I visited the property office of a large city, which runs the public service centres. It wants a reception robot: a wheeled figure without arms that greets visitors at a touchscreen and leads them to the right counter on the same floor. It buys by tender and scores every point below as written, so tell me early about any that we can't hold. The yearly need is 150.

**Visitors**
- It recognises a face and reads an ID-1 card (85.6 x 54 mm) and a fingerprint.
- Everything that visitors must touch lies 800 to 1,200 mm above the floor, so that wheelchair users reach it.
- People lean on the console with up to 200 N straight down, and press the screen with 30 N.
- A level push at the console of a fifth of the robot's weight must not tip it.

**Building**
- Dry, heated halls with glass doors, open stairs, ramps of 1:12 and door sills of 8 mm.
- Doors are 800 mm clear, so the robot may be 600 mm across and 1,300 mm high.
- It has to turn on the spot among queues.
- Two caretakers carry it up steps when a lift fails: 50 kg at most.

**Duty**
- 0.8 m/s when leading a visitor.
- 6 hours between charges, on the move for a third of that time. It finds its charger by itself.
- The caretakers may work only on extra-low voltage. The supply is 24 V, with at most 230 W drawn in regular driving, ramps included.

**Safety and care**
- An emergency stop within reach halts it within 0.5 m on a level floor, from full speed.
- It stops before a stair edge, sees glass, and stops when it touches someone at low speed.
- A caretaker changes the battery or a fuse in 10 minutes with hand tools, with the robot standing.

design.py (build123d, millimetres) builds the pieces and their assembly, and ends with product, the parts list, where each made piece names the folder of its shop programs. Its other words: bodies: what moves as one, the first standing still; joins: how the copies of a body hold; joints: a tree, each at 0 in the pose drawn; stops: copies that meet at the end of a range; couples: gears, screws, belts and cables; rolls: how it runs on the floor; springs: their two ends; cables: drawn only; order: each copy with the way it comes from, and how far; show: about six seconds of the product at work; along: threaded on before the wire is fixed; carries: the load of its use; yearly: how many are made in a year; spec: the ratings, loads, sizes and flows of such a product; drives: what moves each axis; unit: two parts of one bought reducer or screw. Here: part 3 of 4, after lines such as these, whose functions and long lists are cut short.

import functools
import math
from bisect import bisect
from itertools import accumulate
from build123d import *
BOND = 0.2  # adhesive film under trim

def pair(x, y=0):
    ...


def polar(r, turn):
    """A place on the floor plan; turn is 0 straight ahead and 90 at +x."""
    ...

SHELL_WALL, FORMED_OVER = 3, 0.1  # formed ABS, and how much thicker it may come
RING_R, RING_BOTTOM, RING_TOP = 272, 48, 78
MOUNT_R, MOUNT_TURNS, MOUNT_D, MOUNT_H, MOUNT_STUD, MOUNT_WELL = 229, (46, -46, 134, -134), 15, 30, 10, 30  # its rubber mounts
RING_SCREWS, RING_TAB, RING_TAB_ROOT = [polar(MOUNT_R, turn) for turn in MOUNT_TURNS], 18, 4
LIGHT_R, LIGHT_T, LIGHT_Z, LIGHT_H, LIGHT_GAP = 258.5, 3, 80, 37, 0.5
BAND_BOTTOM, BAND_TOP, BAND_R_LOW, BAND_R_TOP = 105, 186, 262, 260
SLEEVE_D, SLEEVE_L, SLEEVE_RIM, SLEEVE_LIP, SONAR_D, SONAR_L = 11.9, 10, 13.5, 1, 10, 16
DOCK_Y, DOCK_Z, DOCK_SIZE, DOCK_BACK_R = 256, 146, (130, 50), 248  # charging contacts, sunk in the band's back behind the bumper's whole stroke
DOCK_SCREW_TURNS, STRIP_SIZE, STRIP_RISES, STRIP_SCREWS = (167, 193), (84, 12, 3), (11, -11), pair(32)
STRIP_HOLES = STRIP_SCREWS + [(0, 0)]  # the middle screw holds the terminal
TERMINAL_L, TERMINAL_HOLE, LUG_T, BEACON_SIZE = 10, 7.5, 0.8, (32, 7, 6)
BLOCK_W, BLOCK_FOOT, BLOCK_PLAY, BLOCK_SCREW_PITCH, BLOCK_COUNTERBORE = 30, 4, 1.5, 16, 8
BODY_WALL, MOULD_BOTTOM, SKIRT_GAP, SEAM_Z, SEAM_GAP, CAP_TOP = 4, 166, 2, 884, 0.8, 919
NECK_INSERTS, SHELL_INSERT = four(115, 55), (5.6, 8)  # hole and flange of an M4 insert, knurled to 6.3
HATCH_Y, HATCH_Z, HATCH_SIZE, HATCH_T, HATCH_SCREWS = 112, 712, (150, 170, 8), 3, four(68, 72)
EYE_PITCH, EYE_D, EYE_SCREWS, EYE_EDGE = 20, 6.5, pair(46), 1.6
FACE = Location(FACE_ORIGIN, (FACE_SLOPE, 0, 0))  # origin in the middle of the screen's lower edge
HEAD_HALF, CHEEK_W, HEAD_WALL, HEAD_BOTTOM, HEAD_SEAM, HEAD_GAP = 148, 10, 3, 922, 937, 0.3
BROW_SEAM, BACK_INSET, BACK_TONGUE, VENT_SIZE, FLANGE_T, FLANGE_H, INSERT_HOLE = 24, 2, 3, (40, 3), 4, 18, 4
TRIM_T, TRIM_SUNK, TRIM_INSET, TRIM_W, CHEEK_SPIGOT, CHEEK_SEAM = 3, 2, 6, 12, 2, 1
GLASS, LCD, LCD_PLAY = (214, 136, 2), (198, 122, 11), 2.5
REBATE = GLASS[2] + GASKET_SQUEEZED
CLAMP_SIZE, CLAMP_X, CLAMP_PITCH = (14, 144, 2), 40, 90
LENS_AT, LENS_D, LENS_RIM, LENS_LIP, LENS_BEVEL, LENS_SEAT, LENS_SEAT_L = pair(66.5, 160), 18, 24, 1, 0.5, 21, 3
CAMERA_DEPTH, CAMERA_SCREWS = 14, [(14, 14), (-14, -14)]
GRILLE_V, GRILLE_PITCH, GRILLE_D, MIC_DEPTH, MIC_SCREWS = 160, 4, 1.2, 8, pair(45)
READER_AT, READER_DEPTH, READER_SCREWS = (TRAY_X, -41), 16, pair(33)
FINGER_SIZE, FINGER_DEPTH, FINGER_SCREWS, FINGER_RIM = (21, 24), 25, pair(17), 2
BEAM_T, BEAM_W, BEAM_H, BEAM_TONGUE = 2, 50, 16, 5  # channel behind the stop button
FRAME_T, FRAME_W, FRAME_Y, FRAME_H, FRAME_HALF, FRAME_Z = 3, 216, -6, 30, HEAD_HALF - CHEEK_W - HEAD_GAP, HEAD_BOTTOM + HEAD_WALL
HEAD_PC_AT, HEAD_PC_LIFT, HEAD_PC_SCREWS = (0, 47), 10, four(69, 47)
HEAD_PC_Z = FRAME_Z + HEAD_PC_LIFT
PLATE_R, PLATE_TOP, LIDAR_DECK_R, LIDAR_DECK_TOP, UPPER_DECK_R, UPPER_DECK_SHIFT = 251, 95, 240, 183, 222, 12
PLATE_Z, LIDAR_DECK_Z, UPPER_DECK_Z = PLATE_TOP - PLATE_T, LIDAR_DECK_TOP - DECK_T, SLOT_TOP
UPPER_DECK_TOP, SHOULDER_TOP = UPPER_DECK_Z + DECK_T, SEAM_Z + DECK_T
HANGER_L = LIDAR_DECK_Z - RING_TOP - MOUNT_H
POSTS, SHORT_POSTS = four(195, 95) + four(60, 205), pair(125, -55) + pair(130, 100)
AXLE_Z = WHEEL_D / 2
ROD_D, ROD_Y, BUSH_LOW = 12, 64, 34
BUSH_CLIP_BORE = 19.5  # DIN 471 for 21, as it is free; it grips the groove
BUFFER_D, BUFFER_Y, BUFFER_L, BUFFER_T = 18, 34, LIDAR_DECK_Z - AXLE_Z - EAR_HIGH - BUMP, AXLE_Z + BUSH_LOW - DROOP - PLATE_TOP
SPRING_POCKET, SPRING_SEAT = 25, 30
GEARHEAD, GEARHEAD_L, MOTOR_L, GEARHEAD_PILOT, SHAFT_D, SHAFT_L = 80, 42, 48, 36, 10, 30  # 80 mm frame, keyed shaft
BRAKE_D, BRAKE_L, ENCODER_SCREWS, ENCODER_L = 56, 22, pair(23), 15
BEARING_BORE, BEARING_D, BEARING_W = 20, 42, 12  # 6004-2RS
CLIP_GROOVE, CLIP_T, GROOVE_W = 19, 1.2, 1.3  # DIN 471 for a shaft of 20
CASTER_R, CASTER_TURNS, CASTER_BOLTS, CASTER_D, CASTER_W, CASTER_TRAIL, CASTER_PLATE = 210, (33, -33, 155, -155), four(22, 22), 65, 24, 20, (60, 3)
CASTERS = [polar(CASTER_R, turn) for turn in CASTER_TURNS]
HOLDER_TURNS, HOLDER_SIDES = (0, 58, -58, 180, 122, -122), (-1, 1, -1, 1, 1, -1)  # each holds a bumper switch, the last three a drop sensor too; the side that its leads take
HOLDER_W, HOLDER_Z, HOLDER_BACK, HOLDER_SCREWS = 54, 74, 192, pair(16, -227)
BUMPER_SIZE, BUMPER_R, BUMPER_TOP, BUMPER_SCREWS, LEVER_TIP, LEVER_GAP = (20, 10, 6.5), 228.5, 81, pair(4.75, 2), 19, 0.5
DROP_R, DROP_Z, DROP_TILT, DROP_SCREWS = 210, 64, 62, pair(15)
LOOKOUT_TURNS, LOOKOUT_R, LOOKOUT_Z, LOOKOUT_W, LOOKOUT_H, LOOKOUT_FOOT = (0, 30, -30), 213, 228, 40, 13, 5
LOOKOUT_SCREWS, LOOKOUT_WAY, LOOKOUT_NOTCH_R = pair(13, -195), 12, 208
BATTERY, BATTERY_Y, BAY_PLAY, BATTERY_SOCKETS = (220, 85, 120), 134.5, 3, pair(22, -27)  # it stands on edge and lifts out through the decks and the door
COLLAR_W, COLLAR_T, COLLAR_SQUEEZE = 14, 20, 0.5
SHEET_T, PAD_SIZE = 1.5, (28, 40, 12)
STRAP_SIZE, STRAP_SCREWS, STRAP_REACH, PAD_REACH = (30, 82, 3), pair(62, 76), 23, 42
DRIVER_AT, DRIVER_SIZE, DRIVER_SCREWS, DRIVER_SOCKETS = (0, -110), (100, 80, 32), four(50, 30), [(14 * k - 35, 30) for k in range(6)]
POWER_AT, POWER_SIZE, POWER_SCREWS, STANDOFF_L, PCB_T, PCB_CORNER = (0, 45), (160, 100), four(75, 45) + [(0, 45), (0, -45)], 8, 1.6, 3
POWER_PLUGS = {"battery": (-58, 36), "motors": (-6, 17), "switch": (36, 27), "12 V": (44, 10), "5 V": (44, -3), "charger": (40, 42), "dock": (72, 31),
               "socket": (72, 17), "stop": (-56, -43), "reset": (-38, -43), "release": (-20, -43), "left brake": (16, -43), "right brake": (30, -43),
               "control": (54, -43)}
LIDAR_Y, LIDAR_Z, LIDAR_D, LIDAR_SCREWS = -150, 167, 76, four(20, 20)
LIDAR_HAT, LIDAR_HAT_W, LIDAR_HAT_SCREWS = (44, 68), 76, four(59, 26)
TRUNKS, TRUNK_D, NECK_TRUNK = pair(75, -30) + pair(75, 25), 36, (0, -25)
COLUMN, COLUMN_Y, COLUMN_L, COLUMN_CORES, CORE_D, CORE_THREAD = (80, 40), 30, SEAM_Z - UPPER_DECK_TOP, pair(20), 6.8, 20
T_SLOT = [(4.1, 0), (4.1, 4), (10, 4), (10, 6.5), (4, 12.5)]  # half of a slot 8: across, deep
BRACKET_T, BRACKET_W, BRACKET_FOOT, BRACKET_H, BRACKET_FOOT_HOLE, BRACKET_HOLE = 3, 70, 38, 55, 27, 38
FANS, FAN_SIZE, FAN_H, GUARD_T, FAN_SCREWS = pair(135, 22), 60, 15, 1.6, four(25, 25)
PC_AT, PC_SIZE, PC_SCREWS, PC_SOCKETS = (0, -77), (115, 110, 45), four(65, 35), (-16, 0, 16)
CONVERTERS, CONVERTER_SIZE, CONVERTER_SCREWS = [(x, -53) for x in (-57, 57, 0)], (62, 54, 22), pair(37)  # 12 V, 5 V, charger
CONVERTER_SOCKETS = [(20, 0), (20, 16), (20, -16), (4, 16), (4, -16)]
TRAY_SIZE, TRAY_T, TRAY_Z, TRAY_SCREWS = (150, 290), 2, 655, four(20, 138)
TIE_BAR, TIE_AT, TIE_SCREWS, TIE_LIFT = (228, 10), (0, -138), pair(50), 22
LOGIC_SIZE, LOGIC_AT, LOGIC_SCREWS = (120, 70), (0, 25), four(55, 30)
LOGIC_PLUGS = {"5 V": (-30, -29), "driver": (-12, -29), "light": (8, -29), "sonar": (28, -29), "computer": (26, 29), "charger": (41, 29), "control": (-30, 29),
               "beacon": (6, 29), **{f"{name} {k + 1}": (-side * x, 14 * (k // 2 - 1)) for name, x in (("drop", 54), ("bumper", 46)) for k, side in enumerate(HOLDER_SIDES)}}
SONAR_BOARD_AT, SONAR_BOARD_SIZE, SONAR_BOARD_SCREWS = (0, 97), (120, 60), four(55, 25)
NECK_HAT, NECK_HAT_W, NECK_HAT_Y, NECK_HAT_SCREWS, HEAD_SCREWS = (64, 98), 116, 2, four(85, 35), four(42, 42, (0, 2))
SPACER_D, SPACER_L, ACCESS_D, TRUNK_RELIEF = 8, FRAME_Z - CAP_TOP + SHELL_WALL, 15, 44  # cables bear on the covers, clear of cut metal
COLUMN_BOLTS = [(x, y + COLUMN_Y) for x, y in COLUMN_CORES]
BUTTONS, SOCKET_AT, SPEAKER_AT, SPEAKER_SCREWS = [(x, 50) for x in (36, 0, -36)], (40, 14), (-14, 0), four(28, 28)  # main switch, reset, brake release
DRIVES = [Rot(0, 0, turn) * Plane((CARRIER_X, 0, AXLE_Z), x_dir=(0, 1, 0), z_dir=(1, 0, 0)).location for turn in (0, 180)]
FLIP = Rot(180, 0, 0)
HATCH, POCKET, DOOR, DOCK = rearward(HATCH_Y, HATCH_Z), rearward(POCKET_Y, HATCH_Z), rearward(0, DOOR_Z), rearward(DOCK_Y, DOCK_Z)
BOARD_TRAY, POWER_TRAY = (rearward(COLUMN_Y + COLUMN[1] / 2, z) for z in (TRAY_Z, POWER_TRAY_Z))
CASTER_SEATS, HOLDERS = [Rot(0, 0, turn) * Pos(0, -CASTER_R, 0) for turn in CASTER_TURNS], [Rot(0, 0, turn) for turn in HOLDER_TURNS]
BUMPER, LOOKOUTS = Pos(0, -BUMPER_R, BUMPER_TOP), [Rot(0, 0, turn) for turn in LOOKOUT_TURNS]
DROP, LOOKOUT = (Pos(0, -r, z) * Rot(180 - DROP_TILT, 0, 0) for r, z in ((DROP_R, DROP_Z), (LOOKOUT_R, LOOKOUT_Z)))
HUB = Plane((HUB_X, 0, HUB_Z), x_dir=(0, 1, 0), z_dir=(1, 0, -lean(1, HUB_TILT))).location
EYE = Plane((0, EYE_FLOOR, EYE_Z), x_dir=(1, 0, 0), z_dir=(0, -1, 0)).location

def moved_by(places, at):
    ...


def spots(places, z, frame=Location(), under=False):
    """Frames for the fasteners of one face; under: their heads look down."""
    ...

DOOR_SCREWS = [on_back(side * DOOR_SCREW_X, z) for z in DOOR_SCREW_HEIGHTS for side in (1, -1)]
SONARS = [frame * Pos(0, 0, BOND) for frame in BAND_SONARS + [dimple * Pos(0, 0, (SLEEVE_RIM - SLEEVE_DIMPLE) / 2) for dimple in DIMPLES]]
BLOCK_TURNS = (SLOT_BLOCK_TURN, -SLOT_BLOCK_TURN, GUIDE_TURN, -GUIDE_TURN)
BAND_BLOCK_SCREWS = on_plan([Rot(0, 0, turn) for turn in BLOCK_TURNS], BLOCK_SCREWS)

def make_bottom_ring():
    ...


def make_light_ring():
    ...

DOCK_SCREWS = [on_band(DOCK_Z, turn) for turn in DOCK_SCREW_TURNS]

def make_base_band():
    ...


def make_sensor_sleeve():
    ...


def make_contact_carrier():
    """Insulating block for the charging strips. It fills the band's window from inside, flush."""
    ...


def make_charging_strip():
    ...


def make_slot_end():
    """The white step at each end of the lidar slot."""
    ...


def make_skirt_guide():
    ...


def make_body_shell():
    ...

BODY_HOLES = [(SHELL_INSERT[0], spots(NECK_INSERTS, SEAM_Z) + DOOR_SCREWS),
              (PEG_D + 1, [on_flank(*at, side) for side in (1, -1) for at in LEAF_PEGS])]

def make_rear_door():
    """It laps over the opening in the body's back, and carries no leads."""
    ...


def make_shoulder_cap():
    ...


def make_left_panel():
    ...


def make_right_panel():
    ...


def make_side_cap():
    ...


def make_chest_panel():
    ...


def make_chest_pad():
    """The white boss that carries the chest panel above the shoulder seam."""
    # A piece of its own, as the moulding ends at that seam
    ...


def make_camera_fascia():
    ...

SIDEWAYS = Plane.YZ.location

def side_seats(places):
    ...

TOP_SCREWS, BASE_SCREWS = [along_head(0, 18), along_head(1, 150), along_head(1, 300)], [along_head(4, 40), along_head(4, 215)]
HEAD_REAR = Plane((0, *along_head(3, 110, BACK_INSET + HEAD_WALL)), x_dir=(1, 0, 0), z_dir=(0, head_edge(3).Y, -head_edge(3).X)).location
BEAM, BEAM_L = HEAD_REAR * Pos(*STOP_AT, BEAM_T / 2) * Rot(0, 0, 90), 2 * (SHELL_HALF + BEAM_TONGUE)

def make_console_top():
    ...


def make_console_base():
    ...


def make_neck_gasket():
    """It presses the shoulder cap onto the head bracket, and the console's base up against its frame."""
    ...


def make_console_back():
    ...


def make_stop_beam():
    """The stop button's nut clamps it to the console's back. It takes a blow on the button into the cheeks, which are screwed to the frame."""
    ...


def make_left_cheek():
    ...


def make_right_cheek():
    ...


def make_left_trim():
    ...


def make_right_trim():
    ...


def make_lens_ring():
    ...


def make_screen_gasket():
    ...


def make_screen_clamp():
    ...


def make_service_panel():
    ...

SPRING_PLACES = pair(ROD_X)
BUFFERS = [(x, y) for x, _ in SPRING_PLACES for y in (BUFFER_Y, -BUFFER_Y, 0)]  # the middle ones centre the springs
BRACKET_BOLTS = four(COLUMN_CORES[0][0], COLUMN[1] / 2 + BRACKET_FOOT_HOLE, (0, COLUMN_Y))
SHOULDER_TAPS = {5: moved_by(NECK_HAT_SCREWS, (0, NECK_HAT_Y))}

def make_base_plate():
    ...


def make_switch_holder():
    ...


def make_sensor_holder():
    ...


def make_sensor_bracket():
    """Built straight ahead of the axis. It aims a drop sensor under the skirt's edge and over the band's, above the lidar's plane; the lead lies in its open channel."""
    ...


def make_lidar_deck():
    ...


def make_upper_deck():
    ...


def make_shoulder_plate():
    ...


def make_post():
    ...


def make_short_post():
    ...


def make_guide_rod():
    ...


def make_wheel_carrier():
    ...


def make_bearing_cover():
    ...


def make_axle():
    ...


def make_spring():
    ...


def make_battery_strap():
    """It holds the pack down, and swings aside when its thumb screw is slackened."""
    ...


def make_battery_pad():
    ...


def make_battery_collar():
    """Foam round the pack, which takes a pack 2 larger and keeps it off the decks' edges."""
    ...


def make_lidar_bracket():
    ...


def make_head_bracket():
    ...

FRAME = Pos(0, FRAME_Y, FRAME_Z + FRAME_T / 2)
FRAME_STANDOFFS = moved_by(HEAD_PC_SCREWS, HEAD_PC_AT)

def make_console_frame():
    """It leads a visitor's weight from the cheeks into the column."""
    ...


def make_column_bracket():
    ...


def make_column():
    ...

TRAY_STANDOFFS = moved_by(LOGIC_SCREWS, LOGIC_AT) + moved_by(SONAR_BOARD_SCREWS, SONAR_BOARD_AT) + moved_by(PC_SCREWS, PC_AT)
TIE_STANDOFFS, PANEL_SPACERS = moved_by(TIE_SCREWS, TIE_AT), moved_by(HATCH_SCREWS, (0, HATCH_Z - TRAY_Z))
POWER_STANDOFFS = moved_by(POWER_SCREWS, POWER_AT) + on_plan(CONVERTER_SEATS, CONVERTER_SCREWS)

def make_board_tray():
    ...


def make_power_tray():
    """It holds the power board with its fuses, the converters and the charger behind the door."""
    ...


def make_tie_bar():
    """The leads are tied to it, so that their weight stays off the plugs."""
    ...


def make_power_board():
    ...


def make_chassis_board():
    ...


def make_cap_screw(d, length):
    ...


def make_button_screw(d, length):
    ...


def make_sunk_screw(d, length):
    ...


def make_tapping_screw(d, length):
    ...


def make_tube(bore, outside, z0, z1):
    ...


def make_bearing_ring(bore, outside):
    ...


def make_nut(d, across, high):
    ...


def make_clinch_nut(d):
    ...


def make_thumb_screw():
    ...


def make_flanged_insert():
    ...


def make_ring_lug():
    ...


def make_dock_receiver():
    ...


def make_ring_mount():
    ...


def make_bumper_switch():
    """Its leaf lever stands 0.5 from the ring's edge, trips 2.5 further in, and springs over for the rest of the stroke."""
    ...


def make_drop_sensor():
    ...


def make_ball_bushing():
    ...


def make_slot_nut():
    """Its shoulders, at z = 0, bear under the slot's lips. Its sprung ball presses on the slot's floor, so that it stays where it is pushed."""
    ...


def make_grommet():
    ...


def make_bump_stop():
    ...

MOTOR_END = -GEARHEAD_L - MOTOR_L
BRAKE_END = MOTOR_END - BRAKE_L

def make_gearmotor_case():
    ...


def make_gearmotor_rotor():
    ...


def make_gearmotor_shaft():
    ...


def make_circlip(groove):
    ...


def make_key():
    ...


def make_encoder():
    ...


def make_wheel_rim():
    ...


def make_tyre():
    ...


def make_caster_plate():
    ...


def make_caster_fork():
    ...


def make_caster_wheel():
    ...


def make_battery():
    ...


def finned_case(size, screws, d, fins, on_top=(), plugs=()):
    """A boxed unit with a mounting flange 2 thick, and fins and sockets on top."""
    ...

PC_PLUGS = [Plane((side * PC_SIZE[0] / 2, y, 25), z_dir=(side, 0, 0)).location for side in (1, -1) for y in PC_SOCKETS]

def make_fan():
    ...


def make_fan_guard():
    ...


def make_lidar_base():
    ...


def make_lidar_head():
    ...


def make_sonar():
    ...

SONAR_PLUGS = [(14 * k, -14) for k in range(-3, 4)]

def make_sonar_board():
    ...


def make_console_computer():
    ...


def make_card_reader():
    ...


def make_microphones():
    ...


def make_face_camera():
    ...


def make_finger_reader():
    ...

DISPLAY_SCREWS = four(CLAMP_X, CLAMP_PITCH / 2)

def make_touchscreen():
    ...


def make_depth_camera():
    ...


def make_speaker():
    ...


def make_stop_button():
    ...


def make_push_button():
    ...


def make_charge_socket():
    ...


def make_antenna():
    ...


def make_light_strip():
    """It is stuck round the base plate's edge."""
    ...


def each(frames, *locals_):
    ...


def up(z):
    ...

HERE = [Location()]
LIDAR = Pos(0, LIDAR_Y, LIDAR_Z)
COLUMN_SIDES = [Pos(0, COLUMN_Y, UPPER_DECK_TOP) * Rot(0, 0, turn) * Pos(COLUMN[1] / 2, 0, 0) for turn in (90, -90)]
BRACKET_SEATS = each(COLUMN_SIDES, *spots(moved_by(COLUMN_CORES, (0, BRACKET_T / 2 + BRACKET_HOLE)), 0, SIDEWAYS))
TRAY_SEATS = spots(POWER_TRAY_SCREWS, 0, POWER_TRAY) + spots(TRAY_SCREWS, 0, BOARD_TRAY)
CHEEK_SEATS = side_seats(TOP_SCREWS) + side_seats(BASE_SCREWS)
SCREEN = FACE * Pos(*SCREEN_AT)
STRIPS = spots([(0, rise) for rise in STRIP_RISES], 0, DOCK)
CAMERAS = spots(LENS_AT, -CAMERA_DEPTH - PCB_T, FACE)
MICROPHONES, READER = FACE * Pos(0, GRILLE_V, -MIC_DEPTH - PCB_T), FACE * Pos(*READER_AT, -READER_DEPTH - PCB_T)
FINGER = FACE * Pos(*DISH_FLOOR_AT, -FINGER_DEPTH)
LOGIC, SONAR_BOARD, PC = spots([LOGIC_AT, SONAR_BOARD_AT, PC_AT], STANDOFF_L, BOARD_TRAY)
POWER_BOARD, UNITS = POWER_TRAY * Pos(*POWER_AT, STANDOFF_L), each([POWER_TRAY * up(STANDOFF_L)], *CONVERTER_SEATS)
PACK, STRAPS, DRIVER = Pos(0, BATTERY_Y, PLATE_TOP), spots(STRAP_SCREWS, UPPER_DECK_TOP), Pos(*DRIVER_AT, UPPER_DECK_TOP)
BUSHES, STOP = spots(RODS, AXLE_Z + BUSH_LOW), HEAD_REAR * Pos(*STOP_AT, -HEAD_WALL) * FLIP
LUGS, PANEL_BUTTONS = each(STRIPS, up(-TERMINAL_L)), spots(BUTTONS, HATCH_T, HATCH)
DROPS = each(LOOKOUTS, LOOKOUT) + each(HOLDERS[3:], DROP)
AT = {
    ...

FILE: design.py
    "Encoder": each(DRIVES, up(BRAKE_END)), "Encoder screw": each(DRIVES, *spots(ENCODER_SCREWS, BRAKE_END - 2, under=True)),
    "Spring": spots(SPRING_PLACES, AXLE_Z + SPRING_SEAT), "Bump stop": spots(BUFFERS, LIDAR_DECK_Z),
    "Switch holder": HOLDERS[:3], "Sensor holder": HOLDERS[3:], "Holder screw": each(HOLDERS, *spots(HOLDER_SCREWS, HOLDER_Z, under=True)),
    "Bumper switch": each(HOLDERS, BUMPER), "Switch screw": each(HOLDERS, *spots(BUMPER_SCREWS, -BUMPER_SIZE[2], BUMPER, True)),
    "Drop sensor": DROPS, "Sensor screw": each(DROPS, *spots(DROP_SCREWS, PCB_T)),
    "Sensor bracket": LOOKOUTS, "Sensor bracket screw": each(LOOKOUTS, *spots(LOOKOUT_SCREWS, UPPER_DECK_TOP + LOOKOUT_FOOT)),
    "Battery": [PACK], "Battery collar": [PACK, Pos(0, BATTERY_Y, LIDAR_DECK_Z - COLLAR_T)], "Battery strap": STRAPS,
    "Battery pad": each(STRAPS, Pos(0, PAD_REACH, -PAD_SIZE[2])), "Strap screw": each(STRAPS, up(STRAP_SIZE[2])),
    "Motor driver": [DRIVER], "Driver screw": spots(DRIVER_SCREWS, 2, DRIVER),
    "Power tray": [POWER_TRAY], "Power board": [POWER_BOARD],
    "Board screw": spots(POWER_SCREWS, PCB_T, POWER_BOARD) + spots(LOGIC_SCREWS, PCB_T, LOGIC) + spots(SONAR_BOARD_SCREWS, PCB_T, SONAR_BOARD)
    + spots(TIE_STANDOFFS, TIE_LIFT + TRAY_T, BOARD_TRAY),
    "Lidar deck": [up(LIDAR_DECK_Z)], "Short post": spots(SHORT_POSTS, LIDAR_DECK_TOP),
    "Deck screw": spots(SHORT_POSTS, LIDAR_DECK_Z, under=True) + spots(SHORT_POSTS, UPPER_DECK_TOP),
    "Grommet": spots(TRUNKS, LIDAR_DECK_Z) + spots(TRUNKS, UPPER_DECK_Z) + spots([NECK_TRUNK], SEAM_Z),
    "Lidar bracket": [Pos(0, LIDAR_Y, LIDAR_DECK_Z - SHEET_T / 2)], "Lidar": [LIDAR], "Lidar head": [LIDAR],
    "Lidar screw": spots(LIDAR_SCREWS, -SHEET_T, LIDAR, under=True),
    "Lidar bracket screw": spots(moved_by(LIDAR_HAT_SCREWS, (0, LIDAR_Y)), LIDAR_DECK_Z - SHEET_T, under=True),
    "Bottom ring": HERE, "Light ring": [up(LIGHT_Z)], "Light strip": [up(PLATE_Z + 0.5)], "Base band": HERE,
    "Ring mount": spots(RING_SCREWS, RING_TOP), "Cover screw": spots(RING_SCREWS, RING_TOP - SHELL_WALL, under=True),
    "Mount hanger": spots(RING_SCREWS, RING_TOP + MOUNT_H), "Hanger screw": spots(RING_SCREWS, LIDAR_DECK_TOP),
    "Slot end": [up(BAND_TOP) * Rot(0, 0, turn) for turn in BLOCK_TURNS[:2]], "Skirt guide": [up(BAND_TOP) * Rot(0, 0, turn) for turn in BLOCK_TURNS[2:]],
    "Block screw": spots(BAND_BLOCK_SCREWS, BAND_TOP + BLOCK_FOOT),
    "Sensor sleeve": SONARS, "Ultrasonic transducer": SONARS,
    "Contact carrier": [DOCK], "Charging strip": STRIPS, "Carrier screw": DOCK_SCREWS, "Carrier insert": each(DOCK_SCREWS, up(-SHELL_WALL - FORMED_OVER)),
    "Strip insert": each(STRIPS, *spots(STRIP_SCREWS, 0)), "Strip screw": each(STRIPS, *spots(STRIP_HOLES, STRIP_SIZE[2])),
    "Strip terminal": LUGS, "Ring lug": LUGS, "Lug screw": each(LUGS, up(-LUG_T) * FLIP), "Dock receiver": [DOCK],
    "Upper deck": [up(UPPER_DECK_Z)], "Column": [Pos(0, COLUMN_Y, UPPER_DECK_TOP)], "Column bracket": each(COLUMN_SIDES, up(BRACKET_T / 2)),
    "Column bolt": spots(COLUMN_BOLTS, UPPER_DECK_Z, under=True) + spots(COLUMN_BOLTS, SHOULDER_TOP),
    "Slot nut": each(BRACKET_SEATS + TRAY_SEATS, up(-T_SLOT[1][1])),
    "Slot screw": each(BRACKET_SEATS, up(BRACKET_T)) + each(TRAY_SEATS, up(TRAY_T)),
    "Bracket screw": spots(BRACKET_BOLTS, UPPER_DECK_TOP + BRACKET_T) + spots(SHOULDER_TAPS[5], SHOULDER_TOP + BRACKET_T),
    "Fan": spots(FANS, UPPER_DECK_TOP), "Fan guard": spots(FANS, UPPER_DECK_TOP + FAN_H),
    "Fan screw": each(spots(FANS, UPPER_DECK_TOP), *spots(FAN_SCREWS, FAN_H + GUARD_T)),
    "Navigation computer": [PC], "Converter 12 V": UNITS[:1], "Converter 5 V": UNITS[1:2], "Charger": UNITS[2:],
    "Unit screw": each(UNITS, *spots(CONVERTER_SCREWS, 2)) + spots(PC_SCREWS, 2, PC),
    "Board tray": [BOARD_TRAY], "Standoff": spots(POWER_STANDOFFS, 0, POWER_TRAY) + spots(TRAY_STANDOFFS, 0, BOARD_TRAY),
    "Chassis board": [LOGIC], "Ultrasonic interface": [SONAR_BOARD],
    "Tie standoff": spots(TIE_STANDOFFS, 0, BOARD_TRAY), "Tie bar": spots([TIE_AT], TIE_LIFT, BOARD_TRAY),
    "Body shell": HERE, "Shell insert": BODY_HOLES[0][1], "Rear door": HERE, "Door screw": each(DOOR_SCREWS, up(BOND + SHELL_WALL + FORMED_OVER)),
    "Camera fascia": HERE, "Depth camera": [EYE], "Depth camera screw": spots(EYE_SCREWS, -13, EYE, under=True),
    "Chest pad": HERE, "Chest panel": HERE, "Left panel": HERE, "Right panel": HERE, "Side cap": [HUB, Rot(0, 0, 180) * HUB],
    "Service panel": [HATCH], "Panel spacer": spots(PANEL_SPACERS, TRAY_T, BOARD_TRAY), "Shoulder screw": spots(NECK_INSERTS, SHOULDER_TOP),
    "Panel screw": spots(PANEL_SPACERS, 0, BOARD_TRAY, True) + spots(HATCH_SCREWS, HATCH_T, HATCH),
    "Stop button": [STOP], "Stop beam": [BEAM], "Button nut": each(PANEL_BUTTONS, up(-HATCH_T) * FLIP) + [STOP * up(-HEAD_WALL - BEAM_T) * FLIP],
    "Main switch": PANEL_BUTTONS[:1], "Reset button": PANEL_BUTTONS[1:2], "Brake release button": PANEL_BUTTONS[2:],
    "Charge socket": spots([SOCKET_AT], HATCH_T, HATCH), "Socket nut": spots([SOCKET_AT], 0, HATCH, under=True),
    "Loudspeaker": spots([SPEAKER_AT], 0, HATCH), "Speaker screw": spots(moved_by(SPEAKER_SCREWS, SPEAKER_AT), HATCH_T, HATCH),
    "Shoulder plate": [up(SEAM_Z)], "Head bracket": [Pos(0, NECK_HAT_Y, SHOULDER_TOP + BRACKET_T / 2)], "Shoulder cap": HERE,
    "Neck gasket": [Pos(0, NECK_HAT_Y, CAP_TOP)],
    "Console base": HERE, "Console top": [FACE], "Console back": HERE, "Left cheek": HERE, "Right cheek": HERE,
    "Bracket nut": spots(HEAD_SCREWS, CAP_TOP - SHELL_WALL - BRACKET_T, under=True), "Console spacer": spots(HEAD_SCREWS, FRAME_Z - SPACER_L),
    "Console frame": [FRAME], "Console bolt": spots(HEAD_SCREWS, FRAME_Z + FRAME_T), "Frame nut": each(side_seats(BASE_SCREWS), up(-FRAME_T) * FLIP),
    "Left trim": [Pos(HEAD_HALF - TRIM_SUNK, 0, HEAD_SEAM) * SIDEWAYS], "Right trim": [Rot(0, 0, 180) * Pos(HEAD_HALF - TRIM_SUNK, 0, HEAD_SEAM) * SIDEWAYS],
    "Cheek insert": side_seats(TOP_SCREWS), "Cheek screw": each(CHEEK_SEATS, up(HEAD_GAP + CHEEK_W - TRIM_SUNK + TRIM_T)),
    "Computer standoff": spots(FRAME_STANDOFFS, FRAME_Z), "Console computer": spots([HEAD_PC_AT], HEAD_PC_Z), "Computer screw": spots(FRAME_STANDOFFS, HEAD_PC_Z + PCB_T),
    "Antenna": spots(pair(100), 0, HEAD_REAR),
    "Screen gasket": [SCREEN * up(-REBATE)], "Touchscreen": [SCREEN], "Screen clamp": spots(pair(CLAMP_X), -LCD[2], SCREEN, under=True),
    "Clamp screw": spots(DISPLAY_SCREWS, -LCD[2] - CLAMP_SIZE[2], SCREEN, under=True),
    "Lens ring": spots(LENS_AT, 0, FACE), "Face camera": CAMERAS, "Microphone array": [MICROPHONES], "Card reader": [READER], "Fingerprint reader": [FINGER],
    "Module screw": each(CAMERAS, *spots(CAMERA_SCREWS, 0, under=True)) + spots(MIC_SCREWS, 0, MICROPHONES, True)
    + spots(READER_SCREWS, 0, READER, True) + spots(FINGER_SCREWS, -PCB_T, FINGER, True),
}


def placed(name, piece):
    return [frame * piece for frame in AT[name]]


if __name__ == "__main__":
    assembly = Compound(children=[
        *placed("Base plate", make_base_plate()),  # Base plate
        *placed("Post", make_post()),  # Post
        *placed("Guide rod", make_guide_rod()),  # Guide rod
        *placed("Rebound washer", make_tube(ROD_D + 1, 2 * ROD_D, 0, BUFFER_T)),  # Rebound washer
        *placed("Post screw", make_sunk_screw(5, 16)),  # Post screw
        *placed("Rod screw", make_cap_screw(5, 16)),  # Rod screw
        *placed("Caster plate", make_caster_plate()),  # Caster plate
        *placed("Caster fork", make_caster_fork()),  # Caster fork
        *placed("Caster wheel", make_caster_wheel()),  # Caster wheel
        *placed("Caster screw", make_button_screw(5, 8)),  # Caster screw
        *placed("Wheel carrier", make_wheel_carrier()),  # Wheel carrier
        *placed("Axle", make_axle()),  # Axle
        *placed("Wheel rim", make_wheel_rim()),  # Wheel rim
        *placed("Tyre", make_tyre()),  # Tyre
        *placed("Gearmotor", make_gearmotor_case()),  # Gearmotor
        *placed("Motor rotor", make_gearmotor_rotor()),  # Motor rotor
        *placed("Gearhead shaft", make_gearmotor_shaft()),  # Gearhead shaft
        *placed("Bush", make_ball_bushing()),  # Bush
        *placed("Bush clip", make_circlip(BUSH_CLIP_BORE)),  # Bush clip
        *placed("Bearing outer ring", make_bearing_ring(27.1, BEARING_D)),  # Bearing outer ring
        *placed("Bearing inner ring", make_bearing_ring(BEARING_BORE, 27)),  # Bearing inner ring
        *placed("Bearing cover", make_bearing_cover()),  # Bearing cover
        *placed("Circlip", make_circlip(CLIP_GROOVE)),  # Circlip
        *placed("Key", make_key()),  # Key
        *placed("Gearhead bolt", make_cap_screw(5, 45)),  # Gearhead bolt
        *placed("Wheel bolt", make_cap_screw(6, 14)),  # Wheel bolt
        *placed("Encoder", make_encoder()),  # Encoder
        *placed("Encoder screw", make_cap_screw(3, 8)),  # Encoder screw
        *placed("Spring", make_spring()),  # Spring
        *placed("Bump stop", make_bump_stop()),  # Bump stop
        *placed("Power tray", make_power_tray()),  # Power tray
        *placed("Switch holder", make_switch_holder()),  # Switch holder
        *placed("Sensor holder", make_sensor_holder()),  # Sensor holder
        *placed("Holder screw", make_cap_screw(4, 20)),  # Holder screw
        *placed("Bumper switch", make_bumper_switch()),  # Bumper switch
        *placed("Switch screw", make_tapping_screw(2.2, 13)),  # Switch screw
        *placed("Drop sensor", make_drop_sensor()),  # Drop sensor
        *placed("Sensor screw", make_tapping_screw(2.2, 6.5)),  # Sensor screw
        *placed("Sensor bracket", make_sensor_bracket()),  # Sensor bracket
        *placed("Sensor bracket screw", make_cap_screw(4, 10)),  # Sensor bracket screw
        *placed("Battery", make_battery()),  # Battery
        *placed("Battery collar", make_battery_collar()),  # Battery collar
        *placed("Battery strap", make_battery_strap()),  # Battery strap
        *placed("Battery pad", make_battery_pad()),  # Battery pad
        *placed("Strap screw", make_thumb_screw()),  # Strap screw
        *placed("Motor driver", finned_case(DRIVER_SIZE, DRIVER_SCREWS, 4, 9, DRIVER_SOCKETS)),  # Motor driver
        *placed("Driver screw", make_cap_screw(4, 6)),  # Driver screw
        *placed("Power board", make_power_board()),  # Power board
        *placed("Board screw", make_cap_screw(3, 6)),  # Board screw
        *placed("Lidar deck", make_lidar_deck()),  # Lidar deck
        *placed("Short post", make_short_post()),  # Short post
        *placed("Deck screw", make_cap_screw(5, 16)),  # Deck screw
        *placed("Grommet", make_grommet()),  # Grommet
        *placed("Lidar bracket", make_lidar_bracket()),  # Lidar bracket
        *placed("Lidar", make_lidar_base()),  # Lidar
        *placed("Lidar head", make_lidar_head()),  # Lidar head
        *placed("Lidar screw", make_cap_screw(3, 6)),  # Lidar screw
        *placed("Lidar bracket screw", make_cap_screw(4, 6)),  # Lidar bracket screw
        *placed("Bottom ring", make_bottom_ring()),  # Bottom ring
        *placed("Light ring", make_light_ring()),  # Light ring
        *placed("Light strip", make_light_strip()),  # Light strip
        *placed("Base band", make_base_band()),  # Base band
        *placed("Ring mount", make_ring_mount()),  # Ring mount
        *placed("Mount hanger", make_nut(4, 7, HANGER_L)),  # Mount hanger
        *placed("Hanger screw", make_sunk_screw(4, 12)),  # Hanger screw
        *placed("Cover screw", make_button_screw(4, 6)),  # Cover screw
        *placed("Slot end", make_slot_end()),  # Slot end
        *placed("Skirt guide", make_skirt_guide()),  # Skirt guide
        *placed("Block screw", make_cap_screw(4, 12)),  # Block screw
        *placed("Sensor sleeve", make_sensor_sleeve()),  # Sensor sleeve
        *placed("Ultrasonic transducer", make_sonar()),  # Ultrasonic transducer
        *placed("Contact carrier", make_contact_carrier()),  # Contact carrier
        *placed("Charging strip", make_charging_strip()),  # Charging strip
        *placed("Carrier screw", make_sunk_screw(3, 8)),  # Carrier screw
        *placed("Carrier insert", make_tube(3, INSERT_HOLE, -6, 0)),  # Carrier insert
        *placed("Strip insert", make_tube(3, 4, -6, 0)),  # Strip insert
        *placed("Strip screw", make_sunk_screw(3, 8)),  # Strip screw
        *placed("Strip terminal", make_nut(3, 5.5, TERMINAL_L)),  # Strip terminal
        *placed("Ring lug", make_ring_lug()),  # Ring lug
        *placed("Lug screw", make_cap_screw(3, 5)),  # Lug screw
        *placed("Dock receiver", make_dock_receiver()),  # Dock receiver
        *placed("Upper deck", make_upper_deck()),  # Upper deck
        *placed("Column", make_column()),  # Column
        *placed("Column bracket", make_column_bracket()),  # Column bracket
        *placed("Column bolt", make_cap_screw(8, 20)),  # Column bolt
        *placed("Slot nut", make_slot_nut()),  # Slot nut
        *placed("Slot screw", make_cap_screw(5, 12)),  # Slot screw
        *placed("Bracket screw", make_cap_screw(5, 8)),  # Bracket screw
        *placed("Fan", make_fan()),  # Fan
        *placed("Fan guard", make_fan_guard()),  # Fan guard
        *placed("Fan screw", make_cap_screw(4, 22)),  # Fan screw
        *placed("Navigation computer", finned_case(PC_SIZE, PC_SCREWS, 3, 13, plugs=PC_PLUGS)),  # Navigation computer

        *placed("Converter 12 V", finned_case(CONVERTER_SIZE, CONVERTER_SCREWS, 3, 7, CONVERTER_SOCKETS)),  # Converter 12 V
        *placed("Converter 5 V", finned_case(CONVERTER_SIZE, CONVERTER_SCREWS, 3, 7, CONVERTER_SOCKETS[:2])),  # Converter 5 V
        *placed("Charger", finned_case(CONVERTER_SIZE, CONVERTER_SCREWS, 3, 7, CONVERTER_SOCKETS[:3])),  # Charger
        *placed("Unit screw", make_cap_screw(3, 6)),  # Unit screw
        *placed("Board tray", make_board_tray()),  # Board tray
        *placed("Standoff", make_tube(3, 4.2, 0, STANDOFF_L)),  # Standoff
        *placed("Tie standoff", make_tube(3, 4.2, 0, TIE_LIFT)),  # Tie standoff
        *placed("Tie bar", make_tie_bar()),  # Tie bar
        *placed("Chassis board", make_chassis_board()),  # Chassis board
        *placed("Ultrasonic interface", make_sonar_board()),  # Ultrasonic interface
        *placed("Body shell", make_body_shell()),  # Body shell
        *placed("Shell insert", make_flanged_insert()),  # Shell insert
        *placed("Rear door", make_rear_door()),  # Rear door
        *placed("Door screw", make_button_screw(4, 8)),  # Door screw
        *placed("Camera fascia", make_camera_fascia()),  # Camera fascia
        *placed("Depth camera", make_depth_camera()),  # Depth camera
        *placed("Depth camera screw", make_tapping_screw(2.9, 9.5)),  # Depth camera screw
        *placed("Chest pad", make_chest_pad()),  # Chest pad
        *placed("Chest panel", make_chest_panel()),  # Chest panel
        *placed("Left panel", make_left_panel()),  # Left panel
        *placed("Right panel", make_right_panel()),  # Right panel
        *placed("Side cap", make_side_cap()),  # Side cap
        *placed("Service panel", make_service_panel()),  # Service panel
        *placed("Panel spacer", make_nut(4, 7, HATCH_Y - COLUMN_Y - COLUMN[1] / 2 - TRAY_T)),  # Panel spacer
        *placed("Panel screw", make_button_screw(4, 8)),  # Panel screw
        *placed("Shoulder screw", make_cap_screw(4, 10)),  # Shoulder screw
        *placed("Stop button", make_stop_button()),  # Stop button
        *placed("Stop beam", make_stop_beam()),  # Stop beam
        *placed("Button nut", make_nut(22, 27, 5)),  # Button nut
        *placed("Main switch", make_push_button()),  # Main switch
        *placed("Reset button", make_push_button()),  # Reset button
        *placed("Brake release button", make_push_button()),  # Brake release button
        *placed("Charge socket", make_charge_socket()),  # Charge socket
        *placed("Socket nut", make_nut(8, 13, 4)),  # Socket nut
        *placed("Loudspeaker", make_speaker()),  # Loudspeaker
        *placed("Speaker screw", make_button_screw(3, 8)),  # Speaker screw
        *placed("Shoulder plate", make_shoulder_plate()),  # Shoulder plate
        *placed("Head bracket", make_head_bracket()),  # Head bracket
        *placed("Shoulder cap", make_shoulder_cap()),  # Shoulder cap
        *placed("Neck gasket", make_neck_gasket()),  # Neck gasket
        *placed("Console base", make_console_base()),  # Console base
        *placed("Console top", make_console_top()),  # Console top
        *placed("Console back", make_console_back()),  # Console back
        *placed("Left cheek", make_left_cheek()),  # Left cheek
        *placed("Right cheek", make_right_cheek()),  # Right cheek
        *placed("Bracket nut", make_clinch_nut(5)),  # Bracket nut
        *placed("Console spacer", make_tube(5.3, SPACER_D, 0, SPACER_L)),  # Console spacer
        *placed("Console frame", make_console_frame()),  # Console frame
        *placed("Frame nut", make_clinch_nut(3)),  # Frame nut
        *placed("Computer standoff", make_tube(3, 4.2, 0, HEAD_PC_LIFT)),  # Computer standoff
        *placed("Console bolt", make_cap_screw(5, 20)),  # Console bolt
        *placed("Left trim", make_left_trim()),  # Left trim
        *placed("Right trim", make_right_trim()),  # Right trim
        *placed("Cheek insert", make_tube(3, INSERT_HOLE, -3, 0)),  # Cheek insert
        *placed("Cheek screw", make_sunk_screw(3, 16)),  # Cheek screw
        *placed("Console computer", make_console_computer()),  # Console computer
        *placed("Computer screw", make_cap_screw(3, 6)),  # Computer screw
        *placed("Antenna", make_antenna()),  # Antenna
        *placed("Touchscreen", make_touchscreen()),  # Touchscreen
        *placed("Screen gasket", make_screen_gasket()),  # Screen gasket
        *placed("Screen clamp", make_screen_clamp()),  # Screen clamp
        *placed("Clamp screw", make_cap_screw(3, 6)),  # Clamp screw
        *placed("Lens ring", make_lens_ring()),  # Lens ring
        *placed("Face camera", make_face_camera()),  # Face camera
        *placed("Microphone array", make_microphones()),  # Microphone array
        *placed("Card reader", make_card_reader()),  # Card reader
        *placed("Fingerprint reader", make_finger_reader()),  # Fingerprint reader
        *placed("Module screw", make_tapping_screw(2.2, 6.5)),  # Module screw
    ])


# ================================================================ product
def copies(name, *numbers):
    return [f"{name}-{k}" for k in numbers or range(1, len(AT[name]) + 1)]


def share(name, part, parts=2):
    """The numbers of the copies that belong to one of several like units."""
    count = len(AT[name]) // parts
    return range(part * count + 1, (part + 1) * count + 1)


def axis_of(frame, sense=1):
    return [round(sense * v, 4) for v in frame.z_axis.direction]


def put(name, *numbers, way=1, travel=60):
    """Steps that bring copies in along their own axis (way -1: from behind), or along a given way."""
    steps = {}
    for k in numbers or range(1, len(AT[name]) + 1):
        steps.setdefault(tuple(way) if isinstance(way, list) else tuple(axis_of(AT[name][k - 1], way)), []).append(f"{name}-{k}")
    return [{"put": names, "from": list(source), "travel": travel} for source, names in steps.items()]


def unit(names, k, way, travel=100):
    return [{"put": [f"{name}-{k}" for name in names], "from": way, "travel": travel}]


def built_aside(name, steps, way, travel):
    first = {"put": steps[0]["put"]}
    return [{"group": name, "steps": [first, *steps[1:]]}, {"put": ["@" + name], "from": way, "travel": travel}]


def female(d, at, z0, z1):
    return [{"male": False, "d": d, "pitch": PITCH[d], "from": [x, y, z0], "to": [x, y, z1]} for x, y in at]


def male(d, z0, z1):
    return [{"male": True, "d": d, "pitch": PITCH[d], "from": [0, 0, z0], "to": [0, 0, z1]}]


PITCH = {3: 0.5, 4: 0.7, 5: 0.8, 6: 1, 22: 1.5}
ABOVE, BELOW, AHEAD, BEHIND = [0, 0, 1], [0, 0, -1], [0, -1, 0], [0, 1, 0]
SIDES = ("left", "right")
CORNERS = ("front left", "front right", "rear left", "rear right")


def drive_unit(side):
    k, out = side + 1, axis_of(DRIVES[side])
    inward = [-v for v in out]
    motor = [*unit(("Gearmotor", "Motor rotor", "Gearhead shaft"), k, out), *put("Key", k, way=list(DRIVES[side].x_axis.direction)),
             *put("Encoder", k, way=-1), *put("Encoder screw", *share("Encoder screw", side))]
    return built_aside(f"{SIDES[side]} drive", [
        *put("Wheel carrier", k),
        *put("Bush", *share("Bush", side)), {"put": copies("Bush clip", *share("Bush clip", side)), "in_place": "opened"},
        *[step for n in share("Bearing outer ring", side) for step in unit(("Bearing outer ring", "Bearing inner ring"), n, out)],
        *put("Bearing cover", k), *put("Axle", k), {"put": copies("Circlip", k), "in_place": "opened"},
        *built_aside(f"{SIDES[side]} gearmotor", motor, inward, 60), *put("Gearhead bolt", *share("Gearhead bolt", side)),
        *unit(("Wheel rim", "Tyre"), k, out), *put("Wheel bolt", *share("Wheel bolt", side))], ABOVE, 200)


def sensor_on(k):
    return put("Drop sensor", k + 1) + put("Sensor screw", *share("Sensor screw", k, len(DROPS)))


def rim_unit(k):
    holder, sensor = (put("Switch holder", k + 1), []) if k < 3 else (put("Sensor holder", k - 2), sensor_on(k))
    return built_aside(f"rim unit {k + 1}", [*holder, *put("Bumper switch", k + 1, way=-1), *put("Switch screw", *share("Switch screw", k, len(HOLDERS))), *sensor], BELOW, 60)


def caster_screws():
    """The screw over each wheel comes in from the side; on the bench the fork is swung out of its way."""
    over = [max(share("Caster screw", k, 4), key=lambda n: AT["Caster screw"][n - 1].position.Y) for k in range(4)]
    return [*put("Caster screw", *[n for n in share("Caster screw", 0, 1) if n not in over]),
            *[{"put": copies("Caster screw", n), "path": [[0, 0, -12], [-math.copysign(30, x), 0, 0], [0, 0, -80]]} for n, (x, _) in zip(over, CASTERS)]]


def sonars(*numbers):
    return put("Sensor sleeve", *numbers) + put("Ultrasonic transducer", *numbers)


# Screws in metal threads of the base and the drives get a medium thread locker, which isn't drawn
# The screws through the bottom ring and the band go in dry, with a nylon patch, as the liquid would crack their ABS.
# In service the door (eight screws) opens on the pack, the fuses, the computer, the boards, the fans and every plug of the body; the bumper ring
# comes off downward; the hood lifts off after four screws, the body after the two column bolts under the console's computer, and then the band.
# The slot nuts are pushed to their heights against a gauge, and their sprung balls keep them there.
# The guide rods go in through the bushings, and are tightened while the carrier is stroked, so that they stand as its bores do.
ORDER = [
    {"put": ["Base plate-1"]}, *put("Post"), *put("Post screw", *share("Post screw", 0)), *put("Light strip", travel=100),
    *[step for k in range(len(HOLDERS)) for step in rim_unit(k)], *put("Holder screw"),
    *put("Rebound washer"), *put("Battery collar", 1, travel=100),
    *[step for side in (0, 1) for step in (
        *drive_unit(side), *put("Guide rod", *share("Guide rod", side), travel=100), *put("Rod screw", *share("Rod screw", side, 4)))],
    *put("Spring", travel=80),
    *built_aside("lidar deck", [
        *put("Lidar deck"), *put("Bump stop", way=-1), *put("Battery collar", 2, way=-1), *put("Grommet", 1, 2, 3, 4), *put("Short post"),
        *put("Deck screw", *share("Deck screw", 0)), *put("Mount hanger", way=-1), *put("Hanger screw"), *put("Ring mount", way=-1),
        *built_aside("lidar", put("Lidar bracket") + unit(("Lidar", "Lidar head"), 1, ABOVE) + put("Lidar screw"), BELOW, 60),
        *put("Lidar bracket screw")], ABOVE, 110),
    *put("Post screw", *share("Post screw", 1)), *put("Rod screw", *share("Rod screw", 1)),
    *put("Bottom ring", way=-1, travel=90), *put("Cover screw"),
    *[{"put": [f"Caster {part}-{k}" for part in ("plate", "fork", "wheel")], "path": [[round(v, 1) for v in (*polar(-8, turn), 0)], [0, 0, -100]]}
      for k, turn in enumerate(CASTER_TURNS, 1)], *caster_screws(),
    *built_aside("mast", [
        *put("Upper deck"), *put("Grommet", 5, 6, 7, 8), *put("Column"), *put("Column bolt", 1, 2),
        *put("Slot nut", 1, 2, 3, 4, way=ABOVE, travel=680), *put("Column bracket"), *put("Bracket screw", 1, 2, 3, 4), *put("Slot screw", 1, 2, 3, 4),
        *[step for k in (5, 7, 9, 11) for step in put("Slot nut", k, k + 1, way=ABOVE, travel=620)]], ABOVE, 60),
    *put("Deck screw", *share("Deck screw", 1)), *put("Fan"), *put("Fan guard"), *put("Fan screw"), *put("Motor driver"), *put("Driver screw"),
    *[step for k in range(len(LOOKOUTS)) for step in built_aside(f"lookout {k + 1}", put("Sensor bracket", k + 1) + sensor_on(k), ABOVE, 40)], *put("Sensor bracket screw"),
    *built_aside("power tray", [
        *put("Power tray"), *put("Standoff", *share("Standoff", 0), way=-1), *put("Power board"), *put("Board screw", *range(1, 7)),
        *put("Converter 12 V"), *put("Converter 5 V"), *put("Charger"), *put("Unit screw", *range(1, 7))], BEHIND, 60),
    *built_aside("board tray", [
        *put("Board tray"), *put("Standoff", *share("Standoff", 1), way=-1), *put("Tie standoff", way=-1), *put("Chassis board"), *put("Ultrasonic interface"),
        *put("Board screw", *range(7, 15)), *put("Navigation computer"), *put("Unit screw", *range(7, 11)),
        *put("Panel spacer"), *put("Panel screw", *share("Panel screw", 0))], BEHIND, 60),
    *put("Slot screw", *range(5, 13)), *put("Tie bar"), *put("Board screw", 15, 16),
    *built_aside("band", [
        *put("Base band"), *put("Light ring", way=-1), *sonars(*range(1, 11)),
        *built_aside("contacts", [*put("Contact carrier"), *put("Strip insert"), *put("Carrier insert"), *put("Dock receiver"), *put("Charging strip"),
                                  *put("Strip terminal", way=-1), *put("Strip screw")], AHEAD, 40),
        *put("Carrier screw"), *put("Ring lug", way=-1), *put("Lug screw")], ABOVE, 820),
    *put("Slot end"), *put("Skirt guide"), *put("Block screw"),
    *built_aside("body", [
        *put("Body shell"), *put("Shell insert", way=-1, travel=80), *sonars(*range(11, 15)),
        *built_aside("depth camera", put("Camera fascia") + put("Depth camera", way=-1) + put("Depth camera screw"), AHEAD, 60),
        *put("Left panel", way=[1, 0, 0]), *put("Right panel", way=[-1, 0, 0]), *put("Side cap"),
        *put("Chest pad", way=AHEAD), *put("Chest panel", way=AHEAD),
        *built_aside("shoulder plate", put("Shoulder plate") + put("Grommet", 9), ABOVE, 40), *put("Shoulder screw"),
        *built_aside("head bracket", put("Head bracket") + put("Bracket nut"), ABOVE, 40), *put("Bracket screw", 5, 6, 7, 8),
        {"put": ["Shoulder cap-1"], "path": [[0, 20, 0], [0, 0, 60]]}, *put("Neck gasket"), *put("Console spacer"), *put("Console base"),
        *built_aside("console frame", put("Console frame") + put("Frame nut") + put("Computer standoff", way=-1), ABOVE, 40), *put("Console bolt")], ABOVE, 720),
    *put("Column bolt", 3, 4, travel=80),
    *built_aside("service panel", [
        *put("Service panel"), *put("Main switch"), *put("Reset button"), *put("Brake release button"), *put("Button nut", 1, 2, 3),
        *put("Charge socket"), *put("Socket nut"), *put("Loudspeaker", way=-1), *put("Speaker screw")], BEHIND, 80),
    *put("Panel screw", *share("Panel screw", 1)),
    *put("Console computer"), *put("Computer screw"),
    *built_aside("hood", [
        *put("Console top"), *put("Cheek insert"), *put("Screen gasket"), *put("Touchscreen"), *put("Screen clamp"), *put("Clamp screw"), *put("Lens ring"),
        *[step for name in ("Face camera", "Microphone array", "Card reader", "Fingerprint reader") for step in put(name, way=-1, travel=40)],
        *put("Module screw", travel=30), *put("Left cheek", way=[1, 0, 0]), *put("Left trim"), *put("Cheek screw", 1, 2, 3),
        *built_aside("console back", put("Console back") + put("Antenna") + put("Stop beam") + put("Stop button") + put("Button nut", 4), [-1, 0, 0], 300),
        *put("Right cheek", way=[-1, 0, 0]), *put("Right trim"), *put("Cheek screw", 4, 5, 6)], ABOVE, 80),
    *put("Cheek screw", *range(7, 11)),
    {"put": ["Battery-1"], "path": [[0, 0, 142], [0, 180, 0]]},
    *[step for k in (1, 2) for step in built_aside(f"strap {k}", put("Battery strap", k) + put("Battery pad", k, way=-1), [0, 0.8, 0.6], 220)],
    *put("Strap screw", travel=20), *put("Rear door", way=BEHIND, travel=120), *put("Door screw"),
]


def lead(d, finish, *corners, to="frame"):
    """A cable along straight runs, bent round each corner; it ends on the body named."""
    points = [Vector(p) for p in corners]
    ways = [(b - a).normalized() for a, b in zip(points, points[1:])]
    through = [(points[0], ways[0])]
    for corner, before, after in zip(points[1:], ways, ways[1:]):
        reach = max(3.5 * d * math.tan(math.radians(before.get_angle(after)) / 2), d)
        through += [(corner - before * reach, before), (corner + after * reach, after)]
    through.append((points[-1], ways[-1]))
    rows = [["frame", [round(v, 2) for v in p], [round(v, 3) for v in way]] for p, way in through]
    for row in rows[-2:]:
        row[0] = to
    return {"d": d, "finish": finish, "through": rows}


def point(frame, x=0, y=0, z=0):
    return tuple((frame * Pos(x, y, z)).position)


def lane(hole, k):
    """One cable's own place in a grommet; None is its middle."""
    return hole if k is None else moved_by([polar(10.5, 40 * k)], hole)[0]


def riser(x, y, z0, z1):
    return (x, y, z0), (x, y, z1)


def rise(hole, k, z0, z1=252):
    """Up through both decks."""
    return riser(*lane(TRUNKS[hole], k), z0, z1)


def onto(frame, at, y, z=PCB_T):
    """The end of a run across the trays at y: it turns along y onto a plug."""
    x, end, height = point(frame, *at, z)
    return (x, y, height), (x, end, height)


def to_power(plug, y=90):
    return onto(POWER_BOARD, POWER_PLUGS[plug], y)


def to_logic(plug, y=78, aside=0):
    return onto(LOGIC, moved_by([LOGIC_PLUGS[plug]], (0, aside))[0], y)


def to_unit(unit, socket, y=100):
    return onto(UNITS[unit], CONVERTER_SOCKETS[socket], y, CONVERTER_SIZE[2] + 1)


def to_computer(socket):
    return [point(PC * PC_PLUGS[socket], z=1)]


def to_driver(socket, z):
    x, y, end = point(DRIVER, *DRIVER_SOCKETS[socket], DRIVER_SIZE[2] + 1)
    return riser(x, y, z, end)


def beside(x, z, end):
    """Up or down beside the trays from the height z, and across to the end."""
    return (*riser(x, end[0][1], z, end[0][2]), *end)


def between(start, x, end):
    """From one plug on the trays, round their side, to another."""
    return (*start[::-1], (x, start[0][1], start[0][2]), (x, end[0][1], end[0][2]), *end)


def to_button(k):
    x, y, z = point(PANEL_BUTTONS[k], z=-26)
    return riser(x, y, z + 34, z + 9)


def round_pack(x, z):
    return (x, BATTERY_Y + 54, z), (x, 70, z)


def through_neck(side, k, z):
    return (side * 72, -8, 825), *riser(*lane(NECK_TRUNK, k), SEAM_Z - 40, z)


def to_console(frame, start, out, x, y, loop):
    """A lead of the hood; its loop lets the hood be held 120 up while it is plugged."""
    return point(frame, *start), point(frame, start[0], start[1], start[2] - out), *riser(x, loop, 1012, 970), *riser(x, y, 970, HEAD_PC_Z + PCB_T + 8)


POWER, SIGNAL, FEED = "red rubber", "dark grey rubber", "black rubber"
HEAD_PC_FRONT, TRAY_FOOT = HEAD_PC_AT[1] - 50, 276


def sonar_lead(k):
    """The pairs ahead, left, right, rear left and rear right of the band, then the skirt's two."""
    which, second = divmod(k, 2)
    side, plug = (-1, 1, -1, 1, -1, 1, -1)[which], SONAR_PLUGS[(3, 2, 4, 1, 5, 0, 6)[which]]
    tail = [point(SONARS[k], z=-SONAR_L), point(SONARS[k], z=-SONAR_L - 22)]
    z, x = tail[1][2], side * (96 + 3 * (0, 0, 1, 1, 2, 2, 3)[which])
    end = onto(SONAR_BOARD, (plug[0] + 3 * (-1) ** k, plug[1]), 78 + 3 * second, PCB_T + 7)
    if which > 4:
        return lead(2.5, SIGNAL, *tail, (side * 104, -30, 400 + 6 * second), *beside(x, 450, end))
    way = [(), [(side * 118, -102, z)], round_pack(side * 132, z)][(which + 1) // 2]
    return lead(2.5, SIGNAL, *tail, *way, *rise((side < 0) + 2 * (which > 2), second + 2 * (which == 0), z), *beside(x, TRAY_FOOT, end))


def to_rim_plug(k, switch):
    """Up beside the trays to the plug of a bumper switch or a drop sensor."""
    return beside(HOLDER_SIDES[k] * (108 + 3 * (k // 2)), TRAY_FOOT, to_logic(f"{'bumper' if switch else 'drop'} {k + 1}", 78 + 3 * switch))


def rim_lead(k, switch):
    """From a holder, through its chimney."""
    holder, side, z = HOLDERS[k], HOLDER_SIDES[k], (126 if k == 3 else 139) + 3 * switch
    tail = [point(holder * BUMPER, 0, y, -BUMPER_SIZE[2] / 2) for y in (BUMPER_SIZE[1] / 2, 15)] if switch else [point(holder * DROP, z=w) for w in (0, -10)]
    way = [] if k == 0 else [(40, BATTERY_Y + 54, z), *round_pack(118, z)] if k == 3 else [(side * 118, -96 if k < 3 else 96, z)]
    return lead(2.5, SIGNAL, *tail, (*tail[1][:2], z), *way, *rise((side < 0) + 2 * (k > 2), 4 + switch + 2 * (k in (0, 4)), z), *to_rim_plug(k, switch))


def lookout_lead(k):
    """From a drop sensor on the upper deck, round the motor driver."""
    side, tail = HOLDER_SIDES[k], [point(DROPS[k], z=w) for w in (0, -40)]
    way = [(side * 72, -160, tail[1][2])] if k == 0 else []
    return lead(2.5, SIGNAL, *tail, *way, (side * (108 + 3 * (k // 2)), -40, TRAY_FOOT), *to_rim_plug(k, 0))


def drive_leads(side):
    """Motor, encoder and brake; each crosses to the far grommet, which gives it the slack for the suspension's travel."""
    def start(high, along, z):
        return point(DRIVES[side], 0, high, along), point(DRIVES[side], 0, z - AXLE_Z, along)

    far, carrier, x = 1 - side, f"{SIDES[side]} carrier", 100 * (2 * side - 1)
    runs = [(6, FEED, *start(GEARHEAD / 2 + 3, MOTOR_END + 22, 148), *rise(far, None, 148, 292), *to_driver(5 * side, 292)),
            (4, SIGNAL, *start(23, BRAKE_END - 8, 138), *rise(far, 8, 138, 282), *to_driver(1 + 3 * side, 282)),
            (3, FEED, *start(BRAKE_D / 2 + 4, BRAKE_END + 11, 158), *rise(2 + far, None, 158), *beside(x, TRAY_FOOT, to_power(f"{SIDES[side]} brake", 86)))]
    return [lead(d, finish, *run[::-1], to=carrier) for d, finish, *run in runs]


# Rails. 24 V from the pack (7 cells, 15 Ah, 30 A peak) enters the power board by an XT60; pulling its plug on the pack isolates the robot.
#   Motor rail, 24 V, 15 A peak: 15 A fuse, two relays in series, dual driver; each motor (3.8 A rated, 7.6 A peak) has a lead for phases
#   and Hall sensors, and each encoder its own lead, to that driver.
#   Stop circuit: the stop button's first break contact feeds a self-holding relay, which only the reset button sets, and through it the first
#   relay's coil, the brakes and the precharge. The second feeds the second relay's coil and a transistor in the return of the self-holding relay
#   and another in that of the brakes. So either contact alone takes all power from the driver and applies the brakes, and the chassis board, which reads both,
#   allows no restart if they disagreed. It closes the two relays when it reads the rail charged and the point between them dead (neither
#   welded), and opens them on a drop signal; on a bumper signal it first has the driver brake the motors, within 10 ms, and opens them 0.1 s later.
#   A plugged charging cord holds them open, and the precharge off. The stop circuit (0.6 A) and the brake release (0.5 A) each have a 1.5 A fuse.
#   Precharge, 0.6 A peak: its own 0.25 A slow fuse, a transistor, 47 ohm 7 W. It is off until the chassis board asks, and times out after 0.6 s.
#   Brakes, 24 V, 0.4 A: spring-applied. With the rotors' inertia and 60 ms of delay they stop the robot from 0.94 m/s in 0.35 m, and they hold 80 N,
#   against 35 N on a ramp of 1:12. The release button feeds them from the pack while it is held, so that the robot can be wheeled with the main switch off.
#   Speed limits in the chassis board: 0.94 m/s straight ahead, 0.4 in bends under 2 m of radius, 0.2 astern; and 0.1, which stops within the bumper's
#   stroke, for docking and within 0.3 m of what the lidar, the ultrasonic pairs or the drop sensors see. No echo from the floor counts as a drop.
#   Logic rail, 24 V, 5 A: 7.5 A fuse, main switch, then both converters and the stop circuit.
#   12 V, 6 A: navigation computer (lidar and depth camera on its USB), console computer (screen, cameras, readers, microphones,
#   loudspeaker, antennas), two fans. 5 V, 3 A: chassis board (CAN to driver and charger, light strip, ultrasonic interface with fourteen
#   transducers, six drop sensors, six bumper switches in one break loop, dock receiver).
#   Charging, 32 V, 4 A: strips or socket, each through a diode and each sensed by the chassis board; then the charger (29.4 V, 4 A; it reads the
#   pack's thermistor and gauge, and ends the charge below 0.3 A) and a 5 A fuse to the pack.
CABLES = [
    lead(7, POWER, point(PACK, *BATTERY_SOCKETS[0], BATTERY[2] + 1), point(PACK, *BATTERY_SOCKETS[0], 285), (58, 108, 430), *to_power("battery", 108)),
    lead(3, SIGNAL, point(PACK, *BATTERY_SOCKETS[1], BATTERY[2] + 1), point(PACK, *BATTERY_SOCKETS[1], 225), *to_unit(2, 1, 104)),
    lead(7, POWER, *beside(100, 318, to_power("motors", 94))[::-1], (100, -20, 318), *to_driver(3, 318)),
    *drive_leads(0), *drive_leads(1),
    *[lead(3, finish, point(lug, 14, 0, -2), point(lug, 22, 0, -2), (-84, 218, z), *round_pack(-124, z), *rise(3, 2 + k, z),
           *beside(-104 - 4 * k, TRAY_FOOT, onto(POWER_BOARD, moved_by([POWER_PLUGS["dock"]], (0, 2 - 4 * k))[0], 86)))
      for k, (lug, finish, z) in enumerate(zip(LUGS, (POWER, FEED), (148, 131)))],
    lead(2.5, SIGNAL, point(DOCK, z=-BEACON_SIZE[2]), (0, BATTERY_Y + 54, DOCK_Z), *round_pack(124, DOCK_Z), *rise(2, 2, DOCK_Z), *beside(114, TRAY_FOOT, to_logic("beacon"))),
    *[lead(d, POWER, *to_power(plug, 100)[::-1], *to_unit(k, 0)) for k, (d, plug) in enumerate(((4, "12 V"), (4, "5 V"), (5, "charger")))],
    lead(3, SIGNAL, *between(to_unit(2, 2, 96), -104, to_logic("charger", 81))),
    lead(5, POWER, *between(to_power("switch"), -98, to_button(0))),
    lead(3, FEED, *between(to_power("reset"), 96, to_button(1))),
    lead(4, FEED, *between(to_power("release"), 104, to_button(2))),
    lead(4, POWER, *between(to_power("socket"), -106, onto(HATCH, SOCKET_AT, 86, HATCH_T - 13))),
    lead(4, SIGNAL, *between(to_power("control"), -112, to_logic("control"))),
    lead(4, "yellow rubber", *to_power("stop")[::-1], *riser(110, 88, to_power("stop")[0][2], 805), *through_neck(1, 4, 975),
         (4, -60, 1000), (4, -20, 1040), point(STOP, z=-70), point(STOP, z=-36)),
    lead(4, FEED, *between(to_unit(0, 1), 101, to_computer(3))),
    lead(4, FEED, *to_unit(0, 2)[::-1], (107, 93, to_unit(0, 2)[0][2]), (107, 93, 800), *through_neck(1, 2, 942), (12, HEAD_PC_FRONT, 942)),
    *[lead(2.5, FEED, *to_unit(0, socket, 91)[::-1], (to_unit(0, socket)[0][0], 91, 262), *riser(x, y + 50, 262, 231), (x, y + FAN_SIZE / 2, 231))
      for socket, (x, y) in zip((4, 3), FANS)],
    lead(4, FEED, *between(to_unit(1, 1), -95, to_logic("5 V"))),
    lead(4, SIGNAL, *to_driver(2, 305)[::-1], (-117, -20, 305), *beside(-117, 305, to_logic("driver"))),
